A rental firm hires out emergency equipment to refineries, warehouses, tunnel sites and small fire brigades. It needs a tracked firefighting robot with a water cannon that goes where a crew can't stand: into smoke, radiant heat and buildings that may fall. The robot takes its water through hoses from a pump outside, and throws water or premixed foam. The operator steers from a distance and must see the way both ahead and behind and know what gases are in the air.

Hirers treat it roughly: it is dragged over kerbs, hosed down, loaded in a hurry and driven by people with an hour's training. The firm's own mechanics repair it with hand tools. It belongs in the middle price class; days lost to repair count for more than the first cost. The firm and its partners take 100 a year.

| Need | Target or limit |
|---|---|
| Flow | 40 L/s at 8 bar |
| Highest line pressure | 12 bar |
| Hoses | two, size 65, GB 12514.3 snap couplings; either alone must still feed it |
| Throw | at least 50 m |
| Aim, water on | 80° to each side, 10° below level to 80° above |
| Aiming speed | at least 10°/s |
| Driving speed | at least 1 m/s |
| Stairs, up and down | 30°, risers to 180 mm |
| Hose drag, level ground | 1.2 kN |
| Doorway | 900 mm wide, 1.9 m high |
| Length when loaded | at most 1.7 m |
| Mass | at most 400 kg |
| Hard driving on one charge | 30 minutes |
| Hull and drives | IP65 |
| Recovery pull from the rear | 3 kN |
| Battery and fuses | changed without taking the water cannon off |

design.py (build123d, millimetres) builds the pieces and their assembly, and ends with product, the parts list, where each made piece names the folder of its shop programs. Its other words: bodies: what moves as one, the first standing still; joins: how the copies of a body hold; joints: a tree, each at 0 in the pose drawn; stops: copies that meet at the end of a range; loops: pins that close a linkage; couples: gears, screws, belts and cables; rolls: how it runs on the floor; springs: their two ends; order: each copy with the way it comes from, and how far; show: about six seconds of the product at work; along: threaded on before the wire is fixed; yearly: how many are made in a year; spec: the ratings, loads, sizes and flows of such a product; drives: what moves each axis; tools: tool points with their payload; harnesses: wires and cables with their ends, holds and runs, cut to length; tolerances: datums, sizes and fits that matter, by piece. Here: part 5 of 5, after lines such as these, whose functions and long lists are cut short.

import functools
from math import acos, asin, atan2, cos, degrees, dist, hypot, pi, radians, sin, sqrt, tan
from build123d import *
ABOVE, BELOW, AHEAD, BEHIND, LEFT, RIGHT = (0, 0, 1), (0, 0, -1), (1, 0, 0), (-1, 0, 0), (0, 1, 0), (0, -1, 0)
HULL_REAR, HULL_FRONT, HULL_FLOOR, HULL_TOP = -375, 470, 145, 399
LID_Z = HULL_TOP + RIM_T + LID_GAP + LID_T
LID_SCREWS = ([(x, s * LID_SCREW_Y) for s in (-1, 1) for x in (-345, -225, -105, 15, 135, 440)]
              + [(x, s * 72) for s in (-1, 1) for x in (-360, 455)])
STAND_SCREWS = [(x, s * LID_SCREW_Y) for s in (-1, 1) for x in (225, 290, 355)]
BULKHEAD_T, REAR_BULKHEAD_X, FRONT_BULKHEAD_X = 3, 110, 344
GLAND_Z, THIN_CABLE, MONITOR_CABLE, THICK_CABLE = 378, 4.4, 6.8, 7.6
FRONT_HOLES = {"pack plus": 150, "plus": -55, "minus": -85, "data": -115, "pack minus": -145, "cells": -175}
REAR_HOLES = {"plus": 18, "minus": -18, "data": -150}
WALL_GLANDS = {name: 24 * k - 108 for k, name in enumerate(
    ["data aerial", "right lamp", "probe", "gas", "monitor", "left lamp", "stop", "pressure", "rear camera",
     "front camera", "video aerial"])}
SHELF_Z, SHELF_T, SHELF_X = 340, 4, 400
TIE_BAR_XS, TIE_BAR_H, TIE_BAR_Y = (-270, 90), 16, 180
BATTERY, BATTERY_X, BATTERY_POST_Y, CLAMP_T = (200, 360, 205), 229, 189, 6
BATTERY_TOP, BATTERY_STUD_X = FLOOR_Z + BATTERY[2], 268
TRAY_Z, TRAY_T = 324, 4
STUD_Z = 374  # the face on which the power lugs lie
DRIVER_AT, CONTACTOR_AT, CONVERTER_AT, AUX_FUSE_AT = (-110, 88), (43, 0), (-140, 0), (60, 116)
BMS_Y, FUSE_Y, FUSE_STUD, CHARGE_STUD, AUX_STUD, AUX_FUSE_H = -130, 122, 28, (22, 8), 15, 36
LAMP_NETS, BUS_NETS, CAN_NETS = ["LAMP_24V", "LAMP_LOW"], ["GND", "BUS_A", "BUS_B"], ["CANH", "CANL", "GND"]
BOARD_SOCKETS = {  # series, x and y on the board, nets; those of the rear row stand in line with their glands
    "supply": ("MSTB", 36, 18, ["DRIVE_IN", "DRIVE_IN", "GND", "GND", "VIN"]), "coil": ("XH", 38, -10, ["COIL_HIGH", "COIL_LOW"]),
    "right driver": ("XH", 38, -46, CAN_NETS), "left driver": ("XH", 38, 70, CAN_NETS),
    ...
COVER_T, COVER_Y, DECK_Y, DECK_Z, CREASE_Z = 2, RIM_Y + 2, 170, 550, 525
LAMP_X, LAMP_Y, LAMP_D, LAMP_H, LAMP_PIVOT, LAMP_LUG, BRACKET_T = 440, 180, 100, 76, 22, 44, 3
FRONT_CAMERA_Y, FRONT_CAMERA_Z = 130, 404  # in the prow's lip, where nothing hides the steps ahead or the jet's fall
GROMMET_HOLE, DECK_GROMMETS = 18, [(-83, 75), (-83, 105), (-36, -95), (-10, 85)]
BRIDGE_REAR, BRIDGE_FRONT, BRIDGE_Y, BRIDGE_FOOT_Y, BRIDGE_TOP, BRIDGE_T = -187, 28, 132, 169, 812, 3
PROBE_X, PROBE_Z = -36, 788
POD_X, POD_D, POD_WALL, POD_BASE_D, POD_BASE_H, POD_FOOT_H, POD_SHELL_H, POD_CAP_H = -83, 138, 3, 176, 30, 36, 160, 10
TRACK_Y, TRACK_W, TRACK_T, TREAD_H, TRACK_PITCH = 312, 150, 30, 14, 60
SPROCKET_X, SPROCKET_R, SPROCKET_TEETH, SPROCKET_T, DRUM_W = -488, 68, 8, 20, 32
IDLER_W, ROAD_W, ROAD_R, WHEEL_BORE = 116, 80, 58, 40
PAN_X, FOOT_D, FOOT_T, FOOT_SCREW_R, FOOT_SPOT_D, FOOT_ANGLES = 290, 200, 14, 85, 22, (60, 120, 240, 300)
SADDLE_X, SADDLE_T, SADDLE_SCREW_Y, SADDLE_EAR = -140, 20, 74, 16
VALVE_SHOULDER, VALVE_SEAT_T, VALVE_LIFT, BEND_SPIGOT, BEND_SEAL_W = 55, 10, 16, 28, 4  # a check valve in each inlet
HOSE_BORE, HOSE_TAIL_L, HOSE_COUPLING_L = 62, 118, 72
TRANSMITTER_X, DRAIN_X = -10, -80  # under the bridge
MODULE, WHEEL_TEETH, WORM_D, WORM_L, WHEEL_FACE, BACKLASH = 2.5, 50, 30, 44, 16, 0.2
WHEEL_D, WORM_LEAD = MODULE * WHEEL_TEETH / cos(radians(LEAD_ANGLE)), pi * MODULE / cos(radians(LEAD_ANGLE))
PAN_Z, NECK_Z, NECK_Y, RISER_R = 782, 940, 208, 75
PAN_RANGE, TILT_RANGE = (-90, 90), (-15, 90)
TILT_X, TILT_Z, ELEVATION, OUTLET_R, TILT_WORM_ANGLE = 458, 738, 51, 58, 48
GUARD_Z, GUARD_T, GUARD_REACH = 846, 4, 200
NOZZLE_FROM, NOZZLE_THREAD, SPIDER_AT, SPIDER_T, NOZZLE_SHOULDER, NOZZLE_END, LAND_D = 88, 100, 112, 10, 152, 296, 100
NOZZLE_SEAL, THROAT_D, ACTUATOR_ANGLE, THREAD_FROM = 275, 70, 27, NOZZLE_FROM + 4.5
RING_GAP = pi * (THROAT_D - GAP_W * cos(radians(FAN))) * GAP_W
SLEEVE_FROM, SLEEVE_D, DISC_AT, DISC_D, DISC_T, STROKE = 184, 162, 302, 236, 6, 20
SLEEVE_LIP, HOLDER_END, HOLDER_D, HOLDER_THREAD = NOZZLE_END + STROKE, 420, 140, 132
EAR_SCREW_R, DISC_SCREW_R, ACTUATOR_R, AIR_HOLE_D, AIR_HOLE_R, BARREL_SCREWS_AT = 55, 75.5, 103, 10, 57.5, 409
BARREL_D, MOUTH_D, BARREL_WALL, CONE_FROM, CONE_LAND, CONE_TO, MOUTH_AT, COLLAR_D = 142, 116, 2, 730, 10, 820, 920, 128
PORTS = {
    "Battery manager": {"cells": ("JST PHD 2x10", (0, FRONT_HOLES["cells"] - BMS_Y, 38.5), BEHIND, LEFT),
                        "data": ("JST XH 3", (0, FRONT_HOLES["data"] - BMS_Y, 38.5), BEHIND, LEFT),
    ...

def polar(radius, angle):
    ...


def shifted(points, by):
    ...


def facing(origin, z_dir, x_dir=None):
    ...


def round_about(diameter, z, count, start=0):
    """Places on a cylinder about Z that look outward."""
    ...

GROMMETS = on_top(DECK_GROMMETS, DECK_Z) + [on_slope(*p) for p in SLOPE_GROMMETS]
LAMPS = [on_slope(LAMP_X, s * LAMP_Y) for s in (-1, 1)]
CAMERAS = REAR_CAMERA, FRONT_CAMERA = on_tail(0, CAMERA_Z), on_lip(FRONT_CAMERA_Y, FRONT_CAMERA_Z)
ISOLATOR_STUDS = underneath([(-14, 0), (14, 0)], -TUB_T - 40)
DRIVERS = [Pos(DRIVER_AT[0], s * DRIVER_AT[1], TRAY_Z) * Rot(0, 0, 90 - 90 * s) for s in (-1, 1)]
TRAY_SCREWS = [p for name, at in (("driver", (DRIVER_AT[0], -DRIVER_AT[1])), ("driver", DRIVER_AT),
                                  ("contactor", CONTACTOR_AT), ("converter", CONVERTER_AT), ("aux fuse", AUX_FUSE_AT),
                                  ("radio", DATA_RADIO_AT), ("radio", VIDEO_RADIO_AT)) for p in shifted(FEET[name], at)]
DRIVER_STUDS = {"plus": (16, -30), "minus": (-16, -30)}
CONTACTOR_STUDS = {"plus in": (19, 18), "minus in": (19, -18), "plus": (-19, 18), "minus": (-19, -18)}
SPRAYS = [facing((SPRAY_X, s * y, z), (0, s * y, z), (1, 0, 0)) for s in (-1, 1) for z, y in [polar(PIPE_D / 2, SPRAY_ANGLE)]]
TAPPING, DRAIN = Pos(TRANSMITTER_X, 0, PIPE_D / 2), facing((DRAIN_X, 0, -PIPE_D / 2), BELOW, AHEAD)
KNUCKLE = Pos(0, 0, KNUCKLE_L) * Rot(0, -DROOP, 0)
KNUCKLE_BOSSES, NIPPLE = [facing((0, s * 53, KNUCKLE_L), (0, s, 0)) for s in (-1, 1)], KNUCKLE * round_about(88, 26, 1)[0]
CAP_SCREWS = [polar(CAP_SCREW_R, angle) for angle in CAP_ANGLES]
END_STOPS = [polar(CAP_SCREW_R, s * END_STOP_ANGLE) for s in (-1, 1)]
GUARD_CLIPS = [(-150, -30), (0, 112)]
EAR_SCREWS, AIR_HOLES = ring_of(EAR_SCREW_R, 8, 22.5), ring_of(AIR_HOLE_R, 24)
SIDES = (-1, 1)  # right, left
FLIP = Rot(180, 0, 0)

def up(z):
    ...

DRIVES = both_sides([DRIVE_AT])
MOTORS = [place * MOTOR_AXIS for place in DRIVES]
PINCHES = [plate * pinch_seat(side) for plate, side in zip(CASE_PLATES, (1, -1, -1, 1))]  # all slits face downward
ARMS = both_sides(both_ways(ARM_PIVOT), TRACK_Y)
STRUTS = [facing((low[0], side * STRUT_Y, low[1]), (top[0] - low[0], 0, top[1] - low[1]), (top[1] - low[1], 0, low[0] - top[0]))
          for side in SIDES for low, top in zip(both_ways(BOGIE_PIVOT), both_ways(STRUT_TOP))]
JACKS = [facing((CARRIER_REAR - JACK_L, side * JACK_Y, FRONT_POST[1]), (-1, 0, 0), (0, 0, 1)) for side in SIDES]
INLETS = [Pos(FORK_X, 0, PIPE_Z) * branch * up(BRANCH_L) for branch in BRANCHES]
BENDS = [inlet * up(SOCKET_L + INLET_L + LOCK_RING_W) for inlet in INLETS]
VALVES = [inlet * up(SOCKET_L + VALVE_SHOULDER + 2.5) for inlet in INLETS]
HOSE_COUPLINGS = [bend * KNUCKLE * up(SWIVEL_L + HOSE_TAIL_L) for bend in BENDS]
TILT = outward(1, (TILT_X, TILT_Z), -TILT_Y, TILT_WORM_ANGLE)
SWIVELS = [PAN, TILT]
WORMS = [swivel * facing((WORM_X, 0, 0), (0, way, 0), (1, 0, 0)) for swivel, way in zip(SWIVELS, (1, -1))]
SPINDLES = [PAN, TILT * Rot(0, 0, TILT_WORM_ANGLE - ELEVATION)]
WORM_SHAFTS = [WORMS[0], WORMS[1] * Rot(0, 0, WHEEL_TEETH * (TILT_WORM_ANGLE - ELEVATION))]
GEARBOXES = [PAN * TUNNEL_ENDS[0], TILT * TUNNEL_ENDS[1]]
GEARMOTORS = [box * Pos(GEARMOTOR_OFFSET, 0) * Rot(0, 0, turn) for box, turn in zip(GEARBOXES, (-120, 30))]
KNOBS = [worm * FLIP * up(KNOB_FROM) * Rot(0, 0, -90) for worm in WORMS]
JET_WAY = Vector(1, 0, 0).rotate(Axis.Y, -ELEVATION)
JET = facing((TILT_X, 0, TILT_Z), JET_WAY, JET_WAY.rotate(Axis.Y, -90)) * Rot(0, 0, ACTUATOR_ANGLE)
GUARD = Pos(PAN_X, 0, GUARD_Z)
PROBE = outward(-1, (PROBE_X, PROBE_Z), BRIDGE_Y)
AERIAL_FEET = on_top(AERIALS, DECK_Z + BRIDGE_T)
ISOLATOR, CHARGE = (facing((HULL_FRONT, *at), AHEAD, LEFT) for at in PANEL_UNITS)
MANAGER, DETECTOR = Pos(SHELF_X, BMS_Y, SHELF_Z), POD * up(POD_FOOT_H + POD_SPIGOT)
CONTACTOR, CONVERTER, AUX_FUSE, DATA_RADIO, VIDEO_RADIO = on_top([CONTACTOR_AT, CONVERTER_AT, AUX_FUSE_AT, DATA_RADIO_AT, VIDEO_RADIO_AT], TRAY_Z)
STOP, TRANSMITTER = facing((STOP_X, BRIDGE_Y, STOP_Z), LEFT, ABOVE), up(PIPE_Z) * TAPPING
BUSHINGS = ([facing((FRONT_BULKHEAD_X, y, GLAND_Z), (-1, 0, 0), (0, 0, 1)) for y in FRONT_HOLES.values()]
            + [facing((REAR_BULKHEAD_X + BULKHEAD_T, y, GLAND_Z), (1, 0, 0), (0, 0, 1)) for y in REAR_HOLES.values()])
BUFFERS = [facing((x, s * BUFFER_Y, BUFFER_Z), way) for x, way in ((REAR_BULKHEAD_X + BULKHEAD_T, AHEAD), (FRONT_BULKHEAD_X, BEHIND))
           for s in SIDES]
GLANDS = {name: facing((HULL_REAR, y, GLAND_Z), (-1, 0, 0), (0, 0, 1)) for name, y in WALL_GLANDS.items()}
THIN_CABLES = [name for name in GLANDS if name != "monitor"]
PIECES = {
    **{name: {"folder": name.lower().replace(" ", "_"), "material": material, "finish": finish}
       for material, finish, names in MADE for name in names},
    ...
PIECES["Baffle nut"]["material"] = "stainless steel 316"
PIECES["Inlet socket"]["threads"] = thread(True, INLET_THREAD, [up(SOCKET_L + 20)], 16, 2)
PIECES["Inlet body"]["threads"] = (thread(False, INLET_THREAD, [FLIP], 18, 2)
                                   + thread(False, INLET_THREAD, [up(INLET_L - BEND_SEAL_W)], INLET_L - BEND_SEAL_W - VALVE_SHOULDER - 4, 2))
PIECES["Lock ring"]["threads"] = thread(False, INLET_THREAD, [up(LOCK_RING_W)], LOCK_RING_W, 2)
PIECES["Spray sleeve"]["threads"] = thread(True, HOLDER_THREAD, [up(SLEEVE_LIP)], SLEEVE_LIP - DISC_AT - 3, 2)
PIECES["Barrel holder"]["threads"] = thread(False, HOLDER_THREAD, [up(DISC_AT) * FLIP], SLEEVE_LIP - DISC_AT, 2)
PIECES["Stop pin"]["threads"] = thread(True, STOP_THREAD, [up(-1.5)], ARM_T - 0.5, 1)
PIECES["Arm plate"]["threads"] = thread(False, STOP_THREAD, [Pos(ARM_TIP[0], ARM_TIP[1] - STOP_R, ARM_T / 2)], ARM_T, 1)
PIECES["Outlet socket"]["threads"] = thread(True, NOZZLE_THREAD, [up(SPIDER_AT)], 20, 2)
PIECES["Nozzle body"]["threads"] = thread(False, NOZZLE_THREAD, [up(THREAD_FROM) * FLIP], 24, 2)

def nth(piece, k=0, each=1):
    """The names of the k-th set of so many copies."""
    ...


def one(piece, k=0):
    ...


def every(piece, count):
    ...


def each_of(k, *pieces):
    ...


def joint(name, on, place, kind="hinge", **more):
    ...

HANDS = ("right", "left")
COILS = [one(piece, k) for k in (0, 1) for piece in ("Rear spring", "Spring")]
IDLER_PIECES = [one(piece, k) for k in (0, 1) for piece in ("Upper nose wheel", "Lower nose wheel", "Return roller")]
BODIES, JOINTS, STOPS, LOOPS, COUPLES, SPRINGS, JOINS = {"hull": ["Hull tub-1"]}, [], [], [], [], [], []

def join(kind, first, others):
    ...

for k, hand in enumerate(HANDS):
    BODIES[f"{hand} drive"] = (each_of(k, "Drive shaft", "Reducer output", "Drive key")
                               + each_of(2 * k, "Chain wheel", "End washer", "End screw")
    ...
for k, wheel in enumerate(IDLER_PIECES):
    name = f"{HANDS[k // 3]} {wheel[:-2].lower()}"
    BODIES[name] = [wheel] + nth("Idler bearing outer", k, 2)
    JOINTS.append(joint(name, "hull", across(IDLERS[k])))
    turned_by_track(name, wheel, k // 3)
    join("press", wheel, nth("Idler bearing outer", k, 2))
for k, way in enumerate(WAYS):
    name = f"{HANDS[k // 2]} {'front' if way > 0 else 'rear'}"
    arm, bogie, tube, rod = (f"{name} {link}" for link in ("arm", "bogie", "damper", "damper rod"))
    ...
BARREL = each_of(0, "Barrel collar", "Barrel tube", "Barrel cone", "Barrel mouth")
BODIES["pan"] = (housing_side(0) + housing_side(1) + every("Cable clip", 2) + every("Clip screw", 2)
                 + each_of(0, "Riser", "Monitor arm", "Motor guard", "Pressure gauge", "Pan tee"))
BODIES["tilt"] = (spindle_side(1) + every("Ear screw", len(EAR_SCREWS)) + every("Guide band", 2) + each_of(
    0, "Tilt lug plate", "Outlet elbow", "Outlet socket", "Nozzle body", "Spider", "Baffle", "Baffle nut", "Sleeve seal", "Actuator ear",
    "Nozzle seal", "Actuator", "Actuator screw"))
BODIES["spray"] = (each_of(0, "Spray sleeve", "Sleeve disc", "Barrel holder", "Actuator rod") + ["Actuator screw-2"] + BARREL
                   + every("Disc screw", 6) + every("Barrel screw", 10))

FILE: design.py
JOINTS += [joint("pan", "hull", Pos(PAN_X, 0, PAN_Z), range=list(PAN_RANGE)),
           joint("tilt", "pan", TILT * FLIP, range=[end - ELEVATION for end in TILT_RANGE]),
           joint("spray", "tilt", JET * up(NOZZLE_SEAL), "slide", range=[-STROKE, 0])]
STOPS += [{"joint": "spray", "at": at, "between": ["Actuator rod-1", "Actuator-1"]} for at in (-STROKE, 0)]
STOPS += [{"joint": "pan", "at": at, "between": ["Pan lug plate-1", stop]} for at, stop in zip(PAN_RANGE, nth("End stop", 0, 2))]
STOPS += [{"joint": "tilt", "at": at - ELEVATION, "between": ["Tilt lug plate-1", stop]} for at, stop in zip(TILT_RANGE, nth("End stop", 1, 2))]
for k, (axis, way) in enumerate((("pan", -1), ("tilt", -1))):
    BODIES[f"{axis} worm"] = each_of(k, "Worm", "Worm key", "Gearbox output", "Hand knob", "Knob screw") + nth("Worm bearing inner", k, 2)
    JOINTS.append(joint(f"{axis} worm", "pan", WORMS[k]))
    COUPLES.append({"follows": f"{axis} worm", "drive": axis, "ratio": way * WHEEL_TEETH, "between": each_of(k, "Worm", "Worm wheel")})
    join("press", one("Spindle", k), each_of(k, "Cap bearing inner", "Swivel bearing inner"))
    join("press", one("Swivel cap", k), nth("Cap bearing outer", k))
    join("press", one("Swivel housing", k), nth("Swivel bearing outer", k) + nth("Worm bearing outer", k, 2))
    join("press", one("Worm cover", k), nth("Worm seal", k))
    join("press", one("Worm", k), nth("Worm bearing inner", k, 2))

for k, hand in enumerate(HANDS):
    BODIES[f"{hand} hose swivel"] = each_of(k, "Swivel spigot", "Hose tail", "Hose coupling", "Coupling gasket") + nth("Hose gasket", 3 * k + 2)
    JOINTS.append(joint(f"{hand} hose swivel", "hull", BENDS[k] * KNUCKLE * up(20)))
    BODIES[f"{hand} check valve"] = nth("Valve poppet", k)
    JOINTS.append(joint(f"{hand} check valve", "hull", VALVES[k] * FLIP, "slide", range=[0, VALVE_LIFT], holds_by="load"))
    STOPS += [{"joint": f"{hand} check valve", "at": at, "between": each_of(k, "Valve poppet", "Valve seat")} for at in (0, VALVE_LIFT)]

HANDLE_PAIR = ["Isolator handle-1", "Isolator bezel-1"]
BODIES["isolator"] = HANDLE_PAIR[:1]
JOINTS.append(joint("isolator", "hull", ISOLATOR, range=[0, 90], holds_by=HANDLE_PAIR))
STOPS += [{"joint": "isolator", "at": at, "between": HANDLE_PAIR} for at in (0, 90)]

# Steel is MAG welded, the hull's seams and pins tight; aluminium, the cover and the barrel are TIG welded.
# Inlet bodies, the nozzle body, and screws without a lock nut go in with thread locker; gauge, transmitter, spray heads, drain and the
# swivels' lids with sealant. Of these only the shafts' end screws and the stop pins are listed
BULKHEADS = ["Rear bulkhead-1", "Front bulkhead-1"]
join("weld", "Hull tub-1", every("Hull side", 2) + ["Hull rim-1", "Tow eye-1"] + BULKHEADS + every("Tray post", 4) + every("Battery post", 2))
join("weld", "Front bulkhead-1", ["Shelf-1"])


def side_fittings(k):
    return (nth("Rear post", k, 2) + nth("Strut post", k, 2) + nth("Arm pin", k, 2)
            + each_of(k, "Front post", "Roller stub", "Tensioner pad"))


for k in (0, 1):
    join("weld", one("Hull side", k), ["Hull rim-1"] + BULKHEADS + side_fittings(k) + nth("Post foot", k, 2) + nth("Stay boss", k, 2))
    join("glue", BULKHEADS[k], nth("Battery buffer", k, 2))
for k in range(4):
    join("weld", one("Strut post", k), nth("Post foot", k))
join("weld", "Lid-1", every("Deck post", 6) + every("Tie bar", 2))
join("weld", "Monitor stand-1", every("Stand end", 2) + every("Weld nut", 4))
join("weld", "Cover top-1", ["Cover right-1", "Cover left-1"])
join("weld", "Bridge right-1", ["Bridge left-1"] + every("Bridge end", 2))
join("weld", "Bridge left-1", every("Bridge end", 2))
join("weld", "Feed pipe-1", ["Fork-1", "Pipe saddle-1", "Monitor base-1"])
join("weld", "Fork-1", every("Inlet socket", 2))
join("weld", "Riser-1", ["Swivel housing-1", "Monitor arm-1", "Motor guard-1"])
join("weld", "Monitor arm-1", ["Swivel housing-2"])
join("weld", "Outlet elbow-1", ["Outlet socket-1"])
JOINS += [[first, second, "weld"] for first, second in zip(BARREL, BARREL[1:])]
join("glue", "Battery clamp-1", every("Battery pad", 2))
join("press", "Tray-1", every("Standoff", 6))

# ---------------------------------------------------------------- order of assembly


def put(way, travel, *sets):
    """One step for each copy or set of copies, all coming from one way: a vector, or the z of a place."""
    way = Plane(way).z_dir if isinstance(way, Location) else way
    return [{"put": [copies] if isinstance(copies, str) else copies, "from": way, "travel": travel} for copies in sets]


def put_each(piece, places, travel=30, first=0):
    return [step for k, place in enumerate(places) for step in put(place, travel, one(piece, first + k))]


def put_round(copies, way, travel, onward):
    """A step whose way, from its place outward, runs along the z of a place and then onward."""
    return [{"put": copies, "path": [Plane(way).z_dir * travel, onward]}]


def group(name, first, *steps):
    return [{"group": name, "steps": [{"put": [first] if isinstance(first, str) else first}, *sum(steps, [])]}]


def rings(bearing, k):
    return each_of(k, f"{bearing} bearing inner", f"{bearing} bearing outer")


def hull_steps():
    steps = [{"put": ["Hull tub-1"]}] + put(ABOVE, 300, every("Tray post", 4), every("Battery post", 2), BULKHEADS, "Shelf-1")
    for k, side in enumerate(DRIVES):
        steps += (put(side, 30, one("Hull side", k), nth("Post foot", k, 2), side_fittings(k))
                  + put_round(nth("Stay boss", k, 2), side, -10, (0, 0, 300)))
    return steps + put(BEHIND, 30, "Tow eye-1") + put(ABOVE, 30, "Hull rim-1")


def drive_steps(k):
    out, inward, hand = DRIVES[k], DRIVES[k] * FLIP, HANDS[k]
    # The drive shaft's key is felt into the reducer by hand, 70 before its bearing meets the seat.
    return (group(f"{hand} sleeve", one("Shaft sleeve", k), put(inward, 90, one("Shaft seal", k)), put(out, 30, one("Hull seal", k)))
            + group(f"{hand} drive", each_of(k, "Reducer", "Reducer output", "Reducer input"),
                    put(MOTORS[k], 220, each_of(k, "Track motor", "Motor shaft"), nth("Motor screw", k, 4)),
                    put(out, 120, f"@{hand} sleeve", nth("Reducer screw", k, 4)))
            + put_round([f"@{hand} drive"], inward, 34, (0, 0, 300))
            + group(f"{hand} drive shaft", one("Drive shaft", k), put(inward, 200, rings("Shaft", 4 * k)),
                    put(out, 50, rings("Shaft", 4 * k + 1)), put(BEHIND, 20, one("Drive key", k)))
            + group(f"{hand} inner eccentric", one("Eccentric", 2 * k), put(out, 30, rings("Shaft", 4 * k + 2), one("Sprocket shaft", k)))
            + group(f"{hand} outer eccentric", one("Eccentric", 2 * k + 1), put(inward, 30, rings("Shaft", 4 * k + 3)))
            + group(f"{hand} sprocket", one("Sprocket", k), put(out, 50, nth("Drum pin", k, 2)))
            + put(out, 240, f"{hand.title()} case plate-1", nth("Sleeve screw", k, 6) + nth("Stay screw", k, 2),
                  f"@{hand} drive shaft", f"@{hand} inner eccentric")
            + put(AHEAD, 20, one("Sprocket key", k))
            + group(f"{hand} outer plate", f"{hand.title()} outer plate-1", put(inward, 30, f"@{hand} outer eccentric"))
            + put(out, 160, one("Sprocket drum", 2 * k), f"@{hand} sprocket", one("Sprocket drum", 2 * k + 1), nth("Case spacer", k, 2),
                  f"@{hand} outer plate", nth("Case washer", k, 2), nth("Case screw", k, 2))
            + put(out, 60, nth("Chain wheel", k, 2), nth("End washer", k, 2), nth("End screw", k, 2))
            + [{"put": nth("Chain", k), "in_place": "wound"}]  # closed by its connecting link
            + put_each("Pinch screw", PINCHES[2 * k:2 * k + 2], 35, 2 * k))


def idler_steps(side):
    out, hand, steps = DRIVES[side], HANDS[side], []
    steps += (put(BEHIND, 100, one("Jack screw", side)) + put_round(nth("Jack nut", side), JACKS[side], -37, (0, 200 * SIDES[side], 0))
              + group(f"{hand} carrier", one("Nose carrier", side), put(out * FLIP, 180, nth("Nose axle", side, 2)))
              + put(out, 200, f"@{hand} carrier", nth("Carrier washer", side, 3), nth("Carrier screw", side, 3), nth("Axle collar", side, 2)))
    for k in range(3 * side, 3 * side + 3):
        steps += (group(f"idler {k + 1}", IDLER_PIECES[k], put(out * FLIP, 30, rings("Idler", 2 * k)),
                        put(out, 120, one("Idler spacer", k), rings("Idler", 2 * k + 1)))
                  + put(out, 160, f"@idler {k + 1}", one("Axle washer", k), one("Axle nut", k)))
    return steps


def suspension_steps(k):
    out, inward, steps = ARMS[k], ARMS[k] * FLIP, []
    for n in (2 * k, 2 * k + 1):
        steps += (group(f"road wheel {n + 1}", one("Road wheel", n), put(inward, 30, rings("Wheel", 2 * n)),
                        put(out, 100, one("Road axle", n), rings("Wheel", 2 * n + 1), one("Axle shim", 2 * n + 1)),
                        put(inward, 20, one("Axle shim", 2 * n)))
                  + group(f"bogie plate {n + 1}", one("Bogie plate", n), put(out if n % 2 else inward, 20, one("Bogie bush", n))))
    screws = nth("Axle screw", k, 4)
    return (steps
            + group(f"bogie {k + 1}", f"@bogie plate {2 * k + 1}",
                    put(out, 30, f"@road wheel {2 * k + 1}", f"@road wheel {2 * k + 2}"), put(inward, 30, screws[::2]),
                    put(out, 30, f"@bogie plate {2 * k + 2}", screws[1::2]))
            + group(f"arm {k + 1}", one("Arm tube", k), put(inward, 30, one("Arm plate", 2 * k)),
                    put(out, 40, one("Arm plate", 2 * k + 1), one("Arm bush", 2 * k + 1)), put(inward, 40, one("Arm bush", 2 * k)),
                    put(BELOW, 150, f"@bogie {k + 1}"), put(inward, 170, one("Bogie pin", k), one("Stop pin", 2 * k)),
                    put(out, 30, one("Stop pin", 2 * k + 1)))
            + group(f"strut {k + 1}", each_of(k, "Damper rod", "Damper tube"), put(STRUTS[k], 200, COILS[k], one("Preload ring", k)))
            + put(out, 200, f"@arm {k + 1}", one("Arm washer", k), one("Arm screw", k), f"@strut {k + 1}", each_of(k, "Bogie nut", "Strut nut")))


def electric_steps():
    grommets = every("Bulkhead grommet", len(BUSHINGS))
    return (group("battery clamp", "Battery clamp-1", put(BELOW, 20, every("Battery pad", 2)))
            + put_round(nth("Battery buffer", 0, 2), BUFFERS[0], 30, (0, 0, 250))
            + put_round(nth("Battery buffer", 1, 2), BUFFERS[-1], 30, (0, 0, 250))
            + put_round(grommets[:len(FRONT_HOLES)], BUSHINGS[0], 30, (0, 0, 100))
            + put_round(grommets[len(FRONT_HOLES):], BUSHINGS[-1], 30, (0, 0, 100))
            + put(ABOVE, 300, "Battery-1", "@battery clamp", every("Battery screw", 2))
            + put(BEHIND, 20, every("Wall gland", len(THIN_CABLES)) + ["Monitor gland-1"])
            + put_round(every("Wall gland nut", len(GLANDS)), GLANDS["monitor"], -35, (0, 0, 100))
            + put(ABOVE, 100, ["Battery manager-1", "Main fuse-1"], every("Shelf screw", 4))
            + put_round(["Isolator-1", "Charge contacts-1"], ISOLATOR, -36, (0, 0, 100))
            + put(AHEAD, 30, ["Isolator bezel-1", "Isolator handle-1"], "Charge socket-1")
            + group("tray", "Tray-1", put(BELOW, 20, every("Standoff", 6)),
                    put(ABOVE, 80, every("Servo driver", 2) + each_of(0, "Contactor", "Converter", "Aux fuse", "Data radio", "Video radio"),
                        every("Unit screw", len(TRAY_SCREWS)), "Controller board-1", every("Board screw", 6)))
            + put(ABOVE, 120, "@tray", every("Tray screw", 4)))


def deck_steps():
    tail, slope = REAR_CAMERA, LAMPS[0]
    return (group("lid", "Lid-1", put(ABOVE, 20, every("Deck post", 6) + every("Tie bar", 2)))
            + group("stand", "Monitor stand-1", put(BELOW, 140, every("Weld nut", 4), every("Stand end", 2)))
            + put(ABOVE, 150, "Lid gasket-1", every("Lid spacer", len(LID_SCREWS + STAND_SCREWS)), "@lid",
                  every("Lid screw", len(LID_SCREWS)), "@stand", every("Stand screw", 6))
            + group("cover", "Cover top-1", put(DRIVES[0], 200, "Cover right-1"), put(DRIVES[1], 200, "Cover left-1"),
                    put_each("Grommet", GROMMETS), put(slope, 60, every("Lamp bracket", 2), every("Bracket screw", 2)),
                    put(slope * FLIP, 30, every("Bracket nut", 2)),
                    put(slope, 60, each_of(0, "Lamp", "Lamp lens"), each_of(1, "Lamp", "Lamp lens")), put_each("Lamp screw", DRIVES * 2),
                    put(tail, 30, ["Rear camera-1"] + every("Eye bolt", 2)), put_round(["Camera nut-1"] + every("Eye nut", 2), tail, -50, (0, 0, -200)),
                    put(FRONT_CAMERA, 30, "Front camera-1"), put_round(["Camera nut-2"], FRONT_CAMERA, -25, (0, 0, -200)))
            + put(ABOVE, 300, "@cover") + put(DRIVES[0], 30, nth("Cover screw", 0, 3)) + put(DRIVES[1], 30, nth("Cover screw", 1, 3)))


def track_steps(k):
    # The track is endless: it is levered over the wheels with the carrier drawn back and the return roller off
    return ([{"put": nth("Track", k), "in_place": "wound"}]
            + group(f"{HANDS[k]} chain cover", one("Chain cover", k), put(DRIVES[k] * FLIP, 30, one("Chain guard", k)))
            + put(DRIVES[k], 60, nth("Cover spacer", k, 3), f"@{HANDS[k]} chain cover", nth("Chain cover screw", k, 3),
                  one("Side plate", k), nth("Rear plate screw", k, 2) + nth("Front plate screw", k, 4)))


def pipe_steps():
    steps = (group("pipework", "Feed pipe-1", put(BELOW, 60, "Pipe saddle-1"), put(BEHIND, 30, "Fork-1"),
                   put_each("Inlet socket", INLETS), put(AHEAD, 30, "Monitor base-1"))
             + put(ABOVE, 60, "@pipework", every("Foot screw", 4) + every("Saddle screw", 2), "Pressure transmitter-1")
             + put_each("Spray head", SPRAYS) + put_round(["Drain valve-1"], DRAIN, 7.5, (0, -200, 0)))
    for k, bend in enumerate(BENDS):
        steps += (group(f"{HANDS[k]} bend", each_of(k, "Swivel bend", "Swivel spigot"), put(bend * NIPPLE, 20, one("Grease nipple", k)),
                        put_each("Swivel plug", [bend * boss for boss in KNUCKLE_BOSSES], first=2 * k),
                        put(bend * FLIP, 40, one("Lock ring", k), one("Bend seal", k)))
                  + put(bend, 60, one("Hose gasket", 3 * k), one("Inlet body", k), one("Hose gasket", 3 * k + 1),
                        each_of(k, "Valve seat", "Valve poppet"), f"@{HANDS[k]} bend")
                  + put(bend * KNUCKLE, 40, one("Hose gasket", 3 * k + 2), *each_of(k, "Hose tail", "Coupling gasket", "Hose coupling")))
    return steps


def bridge_steps():
    return (group("pod", "Pod foot-1", put(ABOVE, 30, "Gas detector-1"), put(BELOW, 70, every("Detector screw", 2)))
            + group("bridge", "Bridge right-1", put(DRIVES[1], 20, "Bridge left-1"), put(BEHIND, 20, "Bridge end-1"), put(AHEAD, 20, "Bridge end-2"),
                    put(ABOVE, 30, "Pod base-1", every("Rim screw", 4), "@pod"),
                    put(ABOVE, 30, *[each_of(k, "Aerial base", "Aerial ferrule", "Aerial whip") for k in (0, 1)]),
                    put(BELOW, 60, every("Pod screw", 4) + every("Rim nut", 4) + every("Panel nut", 2)),
                    put(STOP, 30, "Stop button-1"), put(STOP * FLIP, 30, "Stop contacts-1"),
                    put(PROBE, 30, ["Probe head-1", "Probe filter-1"]), put(PROBE * FLIP, 30, "Panel nut-3"))
            + put(ABOVE, 300, "@bridge", every("Bridge screw", 4), "Pod shell-1", "Pod cap-1")
            + put_each("Shell screw", round_about(POD_D, 0, 3, 60) * 2))


def spindle_steps(k):
    tip, keys = SPINDLES[k] * FLIP, Plane(SPINDLES[k]).x_dir
    return (put(tip, 90, f"@spindle {k + 1}", nth("Flange screw", k, 6), f"@cap {k + 1}")
            + put(keys, 40, one("Wheel key", 2 * k)) + put(-keys, 40, one("Wheel key", 2 * k + 1))
            + put(tip, 70, one("Worm wheel", k), rings("Swivel", k), one("Circlip", k)))


def spindle_groups(k):
    return (group(f"spindle {k + 1}", one("Spindle", k), put(SPINDLES[k], 30, ("Pan lug plate-1", "Tilt lug plate-1")[k], one("Spigot seal", k)))
            + group(f"cap {k + 1}", one("Swivel cap", k), put(SPINDLES[k] * FLIP, 30, one("Dust seal", k), rings("Cap", k))))


def cap_steps(k, *onward):
    return [step for piece, places in (("Cap screw", CAP_SCREWS), ("End stop", END_STOPS), ("End stop screw", END_STOPS))
            for n, (_, y) in enumerate(places, k * len(places))
            for step in put_round(nth(piece, n), SWIVELS[k], 40, Vector(onward[y > 0]) * 340)]


def worm_steps(k, onward):
    worm, motor = WORMS[k], each_of(k, "Gearbox", "Gearbox output", "Gearmotor") + ["Pan tee-1"] * (k == 0)
    return ([{**put(worm * FLIP, 240, one("Worm", k))[0], "lead": WORM_LEAD, "at": worm.position}]
            + put(worm, 60, rings("Worm", 2 * k + 1)) + put(Plane(WORM_SHAFTS[k]).x_dir, 20, one("Worm key", k))
            + put_round(motor, worm, 40, onward)
            + put(worm, 62, nth("Gearbox screw", k, 3))
            + put(worm * FLIP, 60, rings("Worm", 2 * k), one("Worm cover", k), nth("Worm cover screw", k, 3),
                  one("Worm seal", k), one("Hand knob", k))
            + put(Plane(KNOBS[k]).x_dir, 20, one("Knob screw", k)))

def monitor_steps():
    return (group("pan link", "Riser-1", put(BELOW, 30, "Swivel housing-1"), put(DRIVES[0], 30, "Monitor arm-1"),
                  put(TILT, 10, "Swivel housing-2"), put(BEHIND, 100, "Motor guard-1"), put_each("Wet seal", SWIVELS, 70),
                  put(DRIVES[0], 20, "Pressure gauge-1"), put(ABOVE, 20, every("Cable clip", 2), every("Clip screw", 2)))
            + spindle_groups(0) + spindle_steps(0) + put(ABOVE, 120, "@pan link") + cap_steps(0, RIGHT, LEFT)
            + worm_steps(0, (0, 250, 0)) + spindle_groups(1)
            + group("tilt link", "Outlet elbow-1", put(JET, 20, "Outlet socket-1"), spindle_steps(1)) + put(TILT, 100, "@tilt link")
            + cap_steps(1, ABOVE, Plane(TILT).y_dir) + worm_steps(1, Plane(GEARBOXES[1]).x_dir * 200)
            + group("nozzle", "Nozzle body-1", put(JET * FLIP, 40, "Spider-1"), put(JET, 200, "Baffle-1"), put(JET * FLIP, 40, "Baffle nut-1"))
            + group("actuator", "Actuator ear-1", put(JET, 20, ["Actuator-1", "Actuator rod-1"]), put(JET * FLIP, 30, "Actuator screw-1"))
            + group("sleeve", "Spray sleeve-1", put(JET, 140, "Sleeve disc-1", every("Disc screw", 6)))
            + group("barrel", BARREL[0], put(JET, 20, *BARREL[1:]))
            + put(JET, 170, "Nozzle seal-1", "@nozzle", "@actuator", every("Ear screw", len(EAR_SCREWS)), "Sleeve seal-1")
            + [{"put": every("Guide band", 2), "in_place": "wound"}]
            + put(JET, 170, "@sleeve", "Actuator screw-2", "Barrel holder-1", "@barrel")
            + put_each("Barrel screw", [JET * p for p in round_about(HOLDER_D, BARREL_SCREWS_AT, 10)]))


ORDER = (hull_steps() + drive_steps(0) + drive_steps(1) + idler_steps(0) + idler_steps(1)
         + [step for k in range(4) for step in suspension_steps(k)] + electric_steps() + deck_steps()
         + track_steps(0) + track_steps(1) + pipe_steps() + monitor_steps() + bridge_steps())



BEFORE_LID = "Tray screw-1"
UNITS = {"Battery manager": [MANAGER], "Charge contacts": [CHARGE], "Converter": [CONVERTER],
         "Contactor": [CONTACTOR], "Data radio": [DATA_RADIO], "Video radio": [VIDEO_RADIO], "Servo driver": DRIVERS,
         "Track motor": MOTORS, "Lamp": LAMPS, "Aerial base": AERIAL_FEET, "Stop contacts": [STOP], "Probe head": [PROBE],
         "Gas detector": [DETECTOR], "Front camera": [FRONT_CAMERA], "Rear camera": [REAR_CAMERA], "Pan tee": GEARMOTORS[:1],
         "Gearmotor": GEARMOTORS, "Actuator": [JET * Pos(ACTUATOR_R, 0)], "Pressure transmitter": [TRANSMITTER]}
COLOURS = ["red", "black", "white", "blue", "yellow", "green"]


def end(on, by, place, **more):
    return {"on": on, "by": by, "at": place.position, "out": Plane(place).z_dir, "row": Plane(place).x_dir, **more}


def port(copy, name, **more):
    """The end of a harness on a socket, terminal or lead of a bought unit."""
    piece, number = copy.split("-")
    by, *place = PORTS[piece][name]
    return end(copy, by, UNITS[piece][int(number) - 1] * facing(*place), **more)


def lug(on, size, at, out, level=0, face=STUD_Z):
    return {"on": on, "by": f"ring M{size}", "at": (*at, face + 2 * level), "out": out, "row": ABOVE}


def on_board(socket, **more):
    return {"board": "Controller board-1", "ref": f"J{list(BOARD_SOCKETS).index(socket) + 1}", "keyed": "by its marker sleeve", **more}


def front_grommet(name):
    return {"by": one("Bulkhead grommet", list(FRONT_HOLES).index(name)),
            "at": (FRONT_BULKHEAD_X + BULKHEAD_T / 2, FRONT_HOLES[name], GLAND_Z), "along": AHEAD}


def rear_grommet(name):
    return {"by": one("Bulkhead grommet", len(FRONT_HOLES) + list(REAR_HOLES).index(name)),
            "at": (REAR_BULKHEAD_X + BULKHEAD_T / 2, REAR_HOLES[name], GLAND_Z), "along": AHEAD}


def wall_gland(name):
    gland = one("Wall gland", THIN_CABLES.index(name)) if name in THIN_CABLES else "Monitor gland-1"
    return {"by": gland, "at": (HULL_REAR - 7, WALL_GLANDS[name], GLAND_Z), "along": AHEAD}


def tied(bar, y):
    return {"tie": one("Tie bar", bar), "at": (TIE_BAR_XS[bar], y, LID_Z + TIE_BAR_H + 3.3), "along": AHEAD, "after": "@lid"}


def onto_lid(name):
    """The way through a gland of the rear wall, round under the cover's tail, and to the first tie."""
    y = WALL_GLANDS[name]
    return [wall_gland(name), 250, (HULL_REAR - 54, y, GLAND_Z + 33), (HULL_REAR - 15, y, LID_Z + 23), tied(0, y)]


def harness(name, *way, cover=None, after=BEFORE_LID, **conductors):
    """One run from end a to end b; between them stand holds, free lengths, and points along which it is led."""
    holds = {f"h{k}": item for k, item in enumerate(way[1:-1]) if isinstance(item, dict)}
    via = ["a", *[f"h{k}" if isinstance(item, dict) else item for k, item in enumerate(way[1:-1])], "b"]
    return {"name": name, "after": after, "ends": {"a": way[0], "b": way[-1]}, "holds": holds,
            "runs": [{"via": via, "cover": cover} if cover else via], **conductors}


def wires(*rows):
    return {"wires": [[net, f"a.{k + 1}", f"b.{k + 1}", size, amps] for k, (net, size, amps) in enumerate(rows)]}


def loose(socket, size, *amps):
    return wires(*[(net, f"{size} {colour}", load) for net, colour, load in zip(BOARD_SOCKETS[socket][3], COLOURS, amps + (0.05,) * 4)])


def cable(kind, diameter, nets, *amps):
    cores = [[net, str(k + 1), str(k + 1), COLOURS[k % 6] + " 1.5 mm2" * (load > 3), load]
             for k, (net, load) in enumerate(zip(nets, amps + (0.05,) * len(nets)))]
    return {"cables": [{"kind": kind, "d": diameter, "from": "a", "to": "b", "cores": cores}]}


def power_wiring():
    def heavy(net, colour):
        return wires((net, f"16 mm2 silicone {colour}", 85))

    def isolator(side):
        return {"on": "Isolator-1", "by": "ring M8", "at": (ISOLATOR * ISOLATOR_STUDS[side > 0]).position, "out": (0, side, 0), "row": BEHIND}

    def contactor(stud, out, level=0):
        return lug("Contactor-1", 8, shifted([CONTACTOR_STUDS[stud]], CONTACTOR_AT)[0], out, level)

    def driver(k, stud, out):
        return lug(one("Servo driver", k), 6, tuple((DRIVERS[k] * Pos(DRIVER_STUDS[stud])).position)[:2], out)

    def pack(name):
        return lug("Battery-1", 8, (BATTERY_STUD_X, FRONT_HOLES[name]), AHEAD)

    def shelf(on, name):
        return lug(on, 8, (SHELF_X, FRONT_HOLES[name]), BEHIND)

    def aux_fuse(side, out):
        return lug("Aux fuse-1", 6, shifted([(0, side * AUX_STUD)], AUX_FUSE_AT)[0], out, face=TRAY_Z + AUX_FUSE_H)

    fused, manager = (SHELF_X, FUSE_Y - FUSE_STUD), "Battery manager-1"
    plus, minus = wires(("DRIVE+", "10 mm2 silicone red", 42)), wires(("DRIVE-", "10 mm2 silicone black", 42))
    return [
        harness("Pack plus", pack("pack plus"), 68, front_grommet("pack plus"), 44, shelf("Main fuse-1", "pack plus"), **heavy("PACK+", "red")),
        harness("Pack minus", pack("pack minus"), 68, front_grommet("pack minus"), 44, shelf(manager, "pack minus"), **heavy("PACK-", "black")),
        harness("Fuse link", lug("Main fuse-1", 8, fused, (0.3, -1, 0)), 65, isolator(1), **heavy("FUSED+", "red")),
        harness("Main plus", isolator(-1), 96, (408, -47, 374), front_grommet("plus"), 256, rear_grommet("plus"), 39, contactor("plus in", AHEAD),
                **heavy("+51V", "red")),
        harness("Main minus", shelf(manager, "minus"), 44, front_grommet("minus"), 256, rear_grommet("minus"), 39, contactor("minus in", AHEAD),
                **heavy("0V", "black")),
        harness("Cell taps", end("Battery-1", "lead", facing((BATTERY_X + 50, FRONT_HOLES["cells"], GLAND_Z), AHEAD, LEFT)), 67,
                front_grommet("cells"), 52, port(manager, "cells", fitted_in_place=True),
                **cable("20x0.08 cable", THICK_CABLE, [f"CELL{k}" for k in range(17)] + ["NTC1", "NTC2", "NTC"])),
        harness("Battery data", port(manager, "data", fitted_in_place=True), 52, front_grommet("data"), 246, (260, -118, GLAND_Z), rear_grommet("data"),
                239, {"by": "tape", "on": "Servo driver-1", "at": (DRIVER_AT[0], -105.5, STUD_Z + 2.6), "along": AHEAD}, 160, (-210, -88, 382),
                on_board("battery"), **cable("3x0.25 twisted cable", THICK_CABLE, BOARD_SOCKETS["battery"][3])),
        harness("Charge plus", port("Charge contacts-1", "plus"), 77, (422, 85, 372),
                lug("Main fuse-1", 5, shifted([CHARGE_STUD], (SHELF_X, FUSE_Y))[0], RIGHT), **wires(("CHARGE+", "4 mm2 silicone red", 20))),
        harness("Charge minus", port("Charge contacts-1", "minus"), 140, (408, 20, 348), (408, -30, 348), port(manager, "charge"),
                **wires(("CHARGE-", "4 mm2 silicone black", 20))),
        harness("Left driver plus", contactor("plus", (-1, 1, 0)), 115, driver(1, "plus", AHEAD), **plus),
        harness("Right driver minus", contactor("minus", (-1, -1, 0)), 115, driver(0, "minus", AHEAD), **minus),
        harness("Right driver plus", contactor("plus", BEHIND, 1), 170, (-65, 4, 392), driver(0, "plus", (0.5, 1, 0)), **plus),
        harness("Left driver minus", contactor("minus", BEHIND, 1), 165, (-65, -4, 372), driver(1, "minus", (0.5, -1, 0)), **minus),
        harness("Aux feed", contactor("plus in", LEFT, 1), 66, aux_fuse(-1, RIGHT), **wires(("+51V", "16 mm2 silicone red", 8))),
        harness("Aux plus", aux_fuse(1, BEHIND), 215, (-5, 100, 355), (-22, 50, 342), (-48, 16, 342), port("Converter-1", "plus"),
                **wires(("AUX+", "2.5 mm2 silicone red", 8))),
        harness("Aux minus", contactor("minus in", RIGHT, 1), 205, (30, -62, 356), (-30, -20, 348), port("Converter-1", "minus"),
                **wires(("0V", "2.5 mm2 silicone black", 8))),
        harness("Board supply", port("Converter-1", "out"), 85, (-218, 3, 378), on_board("supply"),
                **wires(*[(net, f"1.5 mm2 silicone {'black' if net == 'GND' else 'red'}", amps)
                          for net, amps in zip(BOARD_SOCKETS["supply"][3], (5.2, 5.2, 6.6, 6.6, 2.7))])),
        harness("Coil", on_board("coil"), 115, (-218, -28, 356), {"by": "tape", "on": "Tray-1", "at": (-140, -36, TRAY_Z + 1.6), "along": AHEAD},
                165, (-40, -34, 328), port("Contactor-1", "coil"), cover="twisted", **loose("coil", "AWG24", 0.35, 0.35)),
        harness("Data radio", on_board("data radio"), 46, (-266, -92, 360), port("Data radio-1", "board"), **loose("data radio", "AWG24", 0.2, 0.2)),
        harness("Video radio", on_board("video radio"), 55, (-248, 74, 360), port("Video radio-1", "board"), **loose("video radio", "AWG24", 0.8, 0.8)),
    ]


def side_wiring(k):
    side, hand, driver, motor = SIDES[k], HANDS[k], one("Servo driver", k), one("Track motor", k)
    phases = [(phase, f"6 mm2 silicone {colour}", 42) for phase, colour in zip("UVW", COLOURS[3:])]
    radio, grommet = ("Data", "Video")[k], GROMMETS[len(DECK_GROMMETS) + k]
    return [
        harness(f"{hand.title()} motor", port(motor, "power"), 205, (-62, side * 196, 292), port(driver, "motor"), cover="sleeve",
                **wires(*phases, ("BRAKE+", "0.5 mm2 red", 0.6), ("BRAKE-", "0.5 mm2 black", 0.6))),
        harness(f"{hand.title()} encoder", port(motor, "encoder"), 290, (25, side * 195, 285), (-70, side * 192, 362), port(driver, "encoder"),
                **cable("8x0.14 screened cable", 5.5, ["+5V", "ENCODER_0V", "A+", "A-", "B+", "B-", "Z+", "Z-"], 0.15, 0.15)),
        harness(f"{hand.title()} CAN", on_board(f"{hand} driver"), 70, (-220, side * 58, 360), port(driver, ("CAN in", "CAN out")[k]),
                cover="twisted", **loose(f"{hand} driver", "AWG24")),
        harness(f"{hand.title()} lamp", on_board(f"{hand} lamp", fitted_in_place=True), 100, *onto_lid(f"{hand} lamp"), (378, 410)[k],
                (SADDLE_X, (-98, 12)[k], 442), (20, (-118, 100)[k], 442), tied(1, side * 144), 348, (190, side * 160, 452),
                (320, side * LAMP_Y, 434), (grommet * up(-1)).position, port(one("Lamp", k), "supply", fitted_in_place=True),
                **cable("2x0.34 silicone cable", THIN_CABLE, LAMP_NETS, 0.75, 0.75)),
        harness(f"{radio} aerial", port(f"{radio} radio-1", "aerial", fitted_in_place=True), (90, 85)[k], *onto_lid(f"{radio.lower()} aerial"), 260,
                (-160, (-122, 132)[k], 446), (-110, side * 148, 485), port(one("Aerial base", k), "feed"),
                cables=[{"kind": "coax", "d": THIN_CABLE, "from": "a", "to": "b", "amps": 0.2}]),
    ]


def outside_wiring():
    def through_deck(k):
        return [(*DECK_GROMMETS[k], DECK_Z - 45), (*DECK_GROMMETS[k], DECK_Z + 20)]

    def clip(k):
        return {"by": one("Cable clip", k), "at": (GUARD * Pos(*GUARD_CLIPS[k], GUARD_T + 6)).position, "along": LEFT, "after": "@pan link"}

    def sensor(name):
        return cable("4x0.14 twisted silicone cable", THIN_CABLE, BOARD_SOCKETS[name][3], 0.2, 0.2)

    late, nets = {"fitted_in_place": True}, BOARD_SOCKETS["monitor"][3]
    video = cable("3x0.14 screened silicone cable", THIN_CABLE, ["CAMERA_12V", "GND", "VIDEO"], 0.2, 0.2)
    return [
        harness("Stop", on_board("stop", **late), 100, *onto_lid("stop"), 520, (-205, 70, 444), (SADDLE_X, 100, 456), *through_deck(1),
                port("Stop contacts-1", "switch"), **cable("2x0.34 silicone cable", THIN_CABLE, BOARD_SOCKETS["stop"][3], 0.4, 0.4)),
        harness("Probe", on_board("probe", **late), 100, *onto_lid("probe"), 590, (SADDLE_X, -56, 443), *through_deck(2), (PROBE_X, -66, 750),
                port("Probe head-1", "bus", **late), **sensor("probe")),
        harness("Gas detector", on_board("gas", **late), 100, *onto_lid("gas"), 730, (SADDLE_X, 0, 456), *through_deck(0), (POD_X - 6, 68, 670),
                (POD_X - 10, 5, BRIDGE_TOP), port("Gas detector-1", "bus", **late), **sensor("gas")),
        harness("Pressure", on_board("pressure", **late), 100, *onto_lid("pressure"), 570, (SADDLE_X, 50, 442), (-50, 66, 456), *through_deck(3),
                (TRANSMITTER_X, 85, 690), port("Pressure transmitter-1", "bus", **late), **sensor("pressure")),
        harness("Front camera", port("Video radio-1", "front camera", **late), 100, *onto_lid("front camera"), 376, (SADDLE_X, 112, 436), tied(1, 132),
                428, (190, 140, 433), (400, FRONT_CAMERA_Y, 434), port("Front camera-1", "video"), **video),
        harness("Rear camera", port("Video radio-1", "rear camera", **late), 100, wall_gland("rear camera"), 295, (-432, 80, 405),
                (-405, 72, 446), (-350, 36, 446), (-380, 0, 430), port("Rear camera-1", "video"), **video),
        harness("Monitor", on_board("monitor", **late), 100, *onto_lid("monitor"), 404, tied(1, 120), 690, (200, 138, 442),
                (GROMMETS[-1] * up(-1)).position, (330, 205, 660), (300, 195, 820), clip(1), 240, (215, 72, 860), (150, 30, 858), clip(0), 370,
                (120, -95, 815), (75, -45, 740), (90, 15, 695), port("Pan tee-1", "in", **late),
                **cable("6x0.34 silicone robot cable", MONITOR_CABLE, nets, 9.4, 9.4, 0.05, 0.05, 1, 1)),
        # The pale lead's loop is kept high enough to pass over the feed pipe as the monitor pans
        harness("Tilt motor", port("Pan tee-1", "out"), 605, (240, -125, 722), (335, -195, 694), (440, -240, 678), (496, -250, 745), (492, -260, 825),
                port("Gearmotor-2", "in"), after="Knob screw-2", cover="white sleeve",
                **cable("6x0.34 silicone cable", 6.4, nets, 4.7, 4.7, 0.05, 0.05, 1, 1)),
        harness("Actuator", port("Gearmotor-2", "out"), 395, (610, -215, 960), port("Actuator-1", "motor"), after="@barrel",
                **cable("2x0.34 silicone robot cable", 4.2, nets[4:], 1, 1)),
    ]


HARNESSES = power_wiring() + side_wiring(0) + side_wiring(1) + outside_wiring()


# ---------------------------------------------------------------- limits that the controller keeps

KILOGRAMS, MASS_CENTRE = 300, (43, 340)  # taken low, as a lighter robot tips sooner
WORKING_BAR, MOST_BAR, TIP_MARGIN = 8, 12, 1.2
STEEP, DOWNHILL_SPEED = 20, 300  # degrees, and mm a second from which the brakes don't pitch the robot over its nose


def lowest_elevation(pan, bar, slope):
    """How low the barrel may point, so that its recoil tips the robot neither over the road wheels' edge nor over the sprockets."""
    recoil, (ahead, abeam), (upright_weight, downhill) = 2 * bar / 10 * RING_GAP, polar(1, abs(pan)), polar(9.81 * KILOGRAMS, slope)
    side = TRACK_Y + ROAD_W / 2
    edges = [(abeam, side, side), (ahead, PAN_X - SPROCKET_X, MASS_CENTRE[0] - SPROCKET_X)]

    def stands(elevation):
        level, down = polar(recoil, elevation)
        return all(TIP_MARGIN * (level * share * TILT_Z - down * (to_pan + share * (TILT_X - PAN_X)))
                   <= upright_weight * to_mass - downhill * MASS_CENTRE[1] for share, to_pan, to_mass in edges)

    return next(filter(stands, range(*TILT_RANGE)))


# Pan stops, and tilt rises, rather than let the barrel sink under this floor. A dry or weak line counts as WORKING_BAR, so that
# a hose that is charged at once finds the barrel safe; a transmitter that doesn't answer counts as MOST_BAR.
INTERLOCKS = [
    {"holds": ["pan", "tilt"], "reads": ["Pressure transmitter-1", "Controller board-1", *every("Gearmotor", 2)],
     "lowest_elevation": [{"bar": bar, "slope": slope, "by_pan": {pan: lowest_elevation(pan, bar, slope) for pan in range(0, 91, 15)}}
                          for bar in range(WORKING_BAR, MOST_BAR + 1, 2) for slope in range(0, 41, 10)]},
    {"holds": [f"{hand} drive" for hand in HANDS], "reads": ["Controller board-1"], "downhill_over": STEEP, "most_speed": DOWNHILL_SPEED}]

product = {
    "name": "Tracked firefighting robot with water and foam monitor",
    "yearly": 100,
    "pieces": PIECES,
    "bodies": BODIES,
    "joins": JOINS,
    "joints": JOINTS,
    "stops": STOPS,
    "loops": LOOPS,
    "couples": COUPLES,
    "springs": SPRINGS,
    # The sprockets roll on the inside of the tracks, and each side has its own drive
    "rolls": {"along": [1, 0, 0], "driven_by": "right sprocket",
              "wheels": [[f"{hand} sprocket", one("Sprocket", k)] for k, hand in enumerate(HANDS)]},
    "interlocks": INTERLOCKS,
    # A sprocket and its two drums are clamped on a keyed mandrel, reamed through for their pins, and kept as a set.
    "tolerances": {"together": [["Sprocket", "Sprocket drum"]]},
    # Tracks: 6.4 N m x 20 x 0.94. Swivels: 7 N m x 50 x 0.4 through a worm that locks itself.
    "drives": [*[{"joint": f"{hand} drive", "by": each_of(k, "Track motor", "Motor shaft"), "rated": 120, "peak": 300,
                  "speed": 900, "brake": True} for k, hand in enumerate(HANDS)],
               *[{"joint": axis, "by": each_of(k, "Gearbox", "Gearbox output"), "rated": 140, "peak": 200, "speed": 12}
                 for k, axis in enumerate(("pan", "tilt"))],
               {"joint": "spray", "by": ["Actuator-1", "Actuator rod-1"], "rated": 800, "peak": 900, "speed": 5}],
    "tools": [{"on": "Barrel mouth-1", "at": (JET * up(MOUTH_AT)).position, "payload_kg": 0}],
    # 51 V, 85 A: battery, main fuse, isolator, contactor, servo drivers; back through the battery manager, which also charges it.
    # The charging lead starts behind its own 25 A fuse, and the converter's behind the aux fuse.
    # 24 V, 10.4 A of 12.5: the converter's first output, through the board's relay to the monitor's motors (9.4 A) and the actuator (1 A).
    # 24 V, 2.7 A of 8: its second output, to the processor and, each behind a self-resetting fuse, the lamps (1.5 A) and the stop loop.
    # 12 V, 1.2 A: from the board to the data radio and, each behind such a fuse, the video radio with its cameras and the three sensors.
    # Track motors and their brakes hang on the servo drivers by the motor leads, their encoders by the encoder leads.
    # Pan and tilt motors hold their own drivers and encoders; the monitor cable brings 24 V and CAN, and the actuator's pair.
    # The stop button opens the coils of contactor and relay: all five drives lose their supply, and the tracks' brakes close.
    # Half a second without a command from the handset makes the board open the contactor's coil alone.
    "harnesses": HARNESSES,
    "order": ORDER,
    "show": [{"move": {"right drive": 360, "left drive": 360}, "seconds": 1.5},
             {"move": {"tilt": lowest_elevation(50, MOST_BAR, 0) - ELEVATION, "pan": 50}, "seconds": 1.5},
             {"move": {"pan": -50, "spray": -STROKE}, "seconds": 2},
             {"move": {"tilt": 25, "pan": 0, "spray": 0}, "seconds": 1.5}],
    "spec": {"grams": 340000,
             "volts": 51, "watts": 4300, "ip": 65,  # of the hull and the drives; the pod is open to the air that it samples
             # Either hose feeds the monitor, and the pump's valves start and stop the water. The bore holds as far as the ring gap
             "flows": [{"of": "water", "bar": MOST_BAR, "in": (coupling * up(HOSE_COUPLING_L - 5)).position,
                        "out": (JET * Pos(THROAT_D / 2 - 3, 0, NOZZLE_END - 20)).position, "bore": 20,
                        "open": {f"{hand} check valve": VALVE_LIFT}, "shut": {f"{hand} check valve": 0}}
                       for hand, coupling in zip(HANDS, HOSE_COUPLINGS)],
             "loads": [{"on": "Tow eye-1", "newtons": 3000, "way": BEHIND},
                       {"on": "Nozzle body-1", "newtons": 1800, "way": -JET_WAY}]},
}
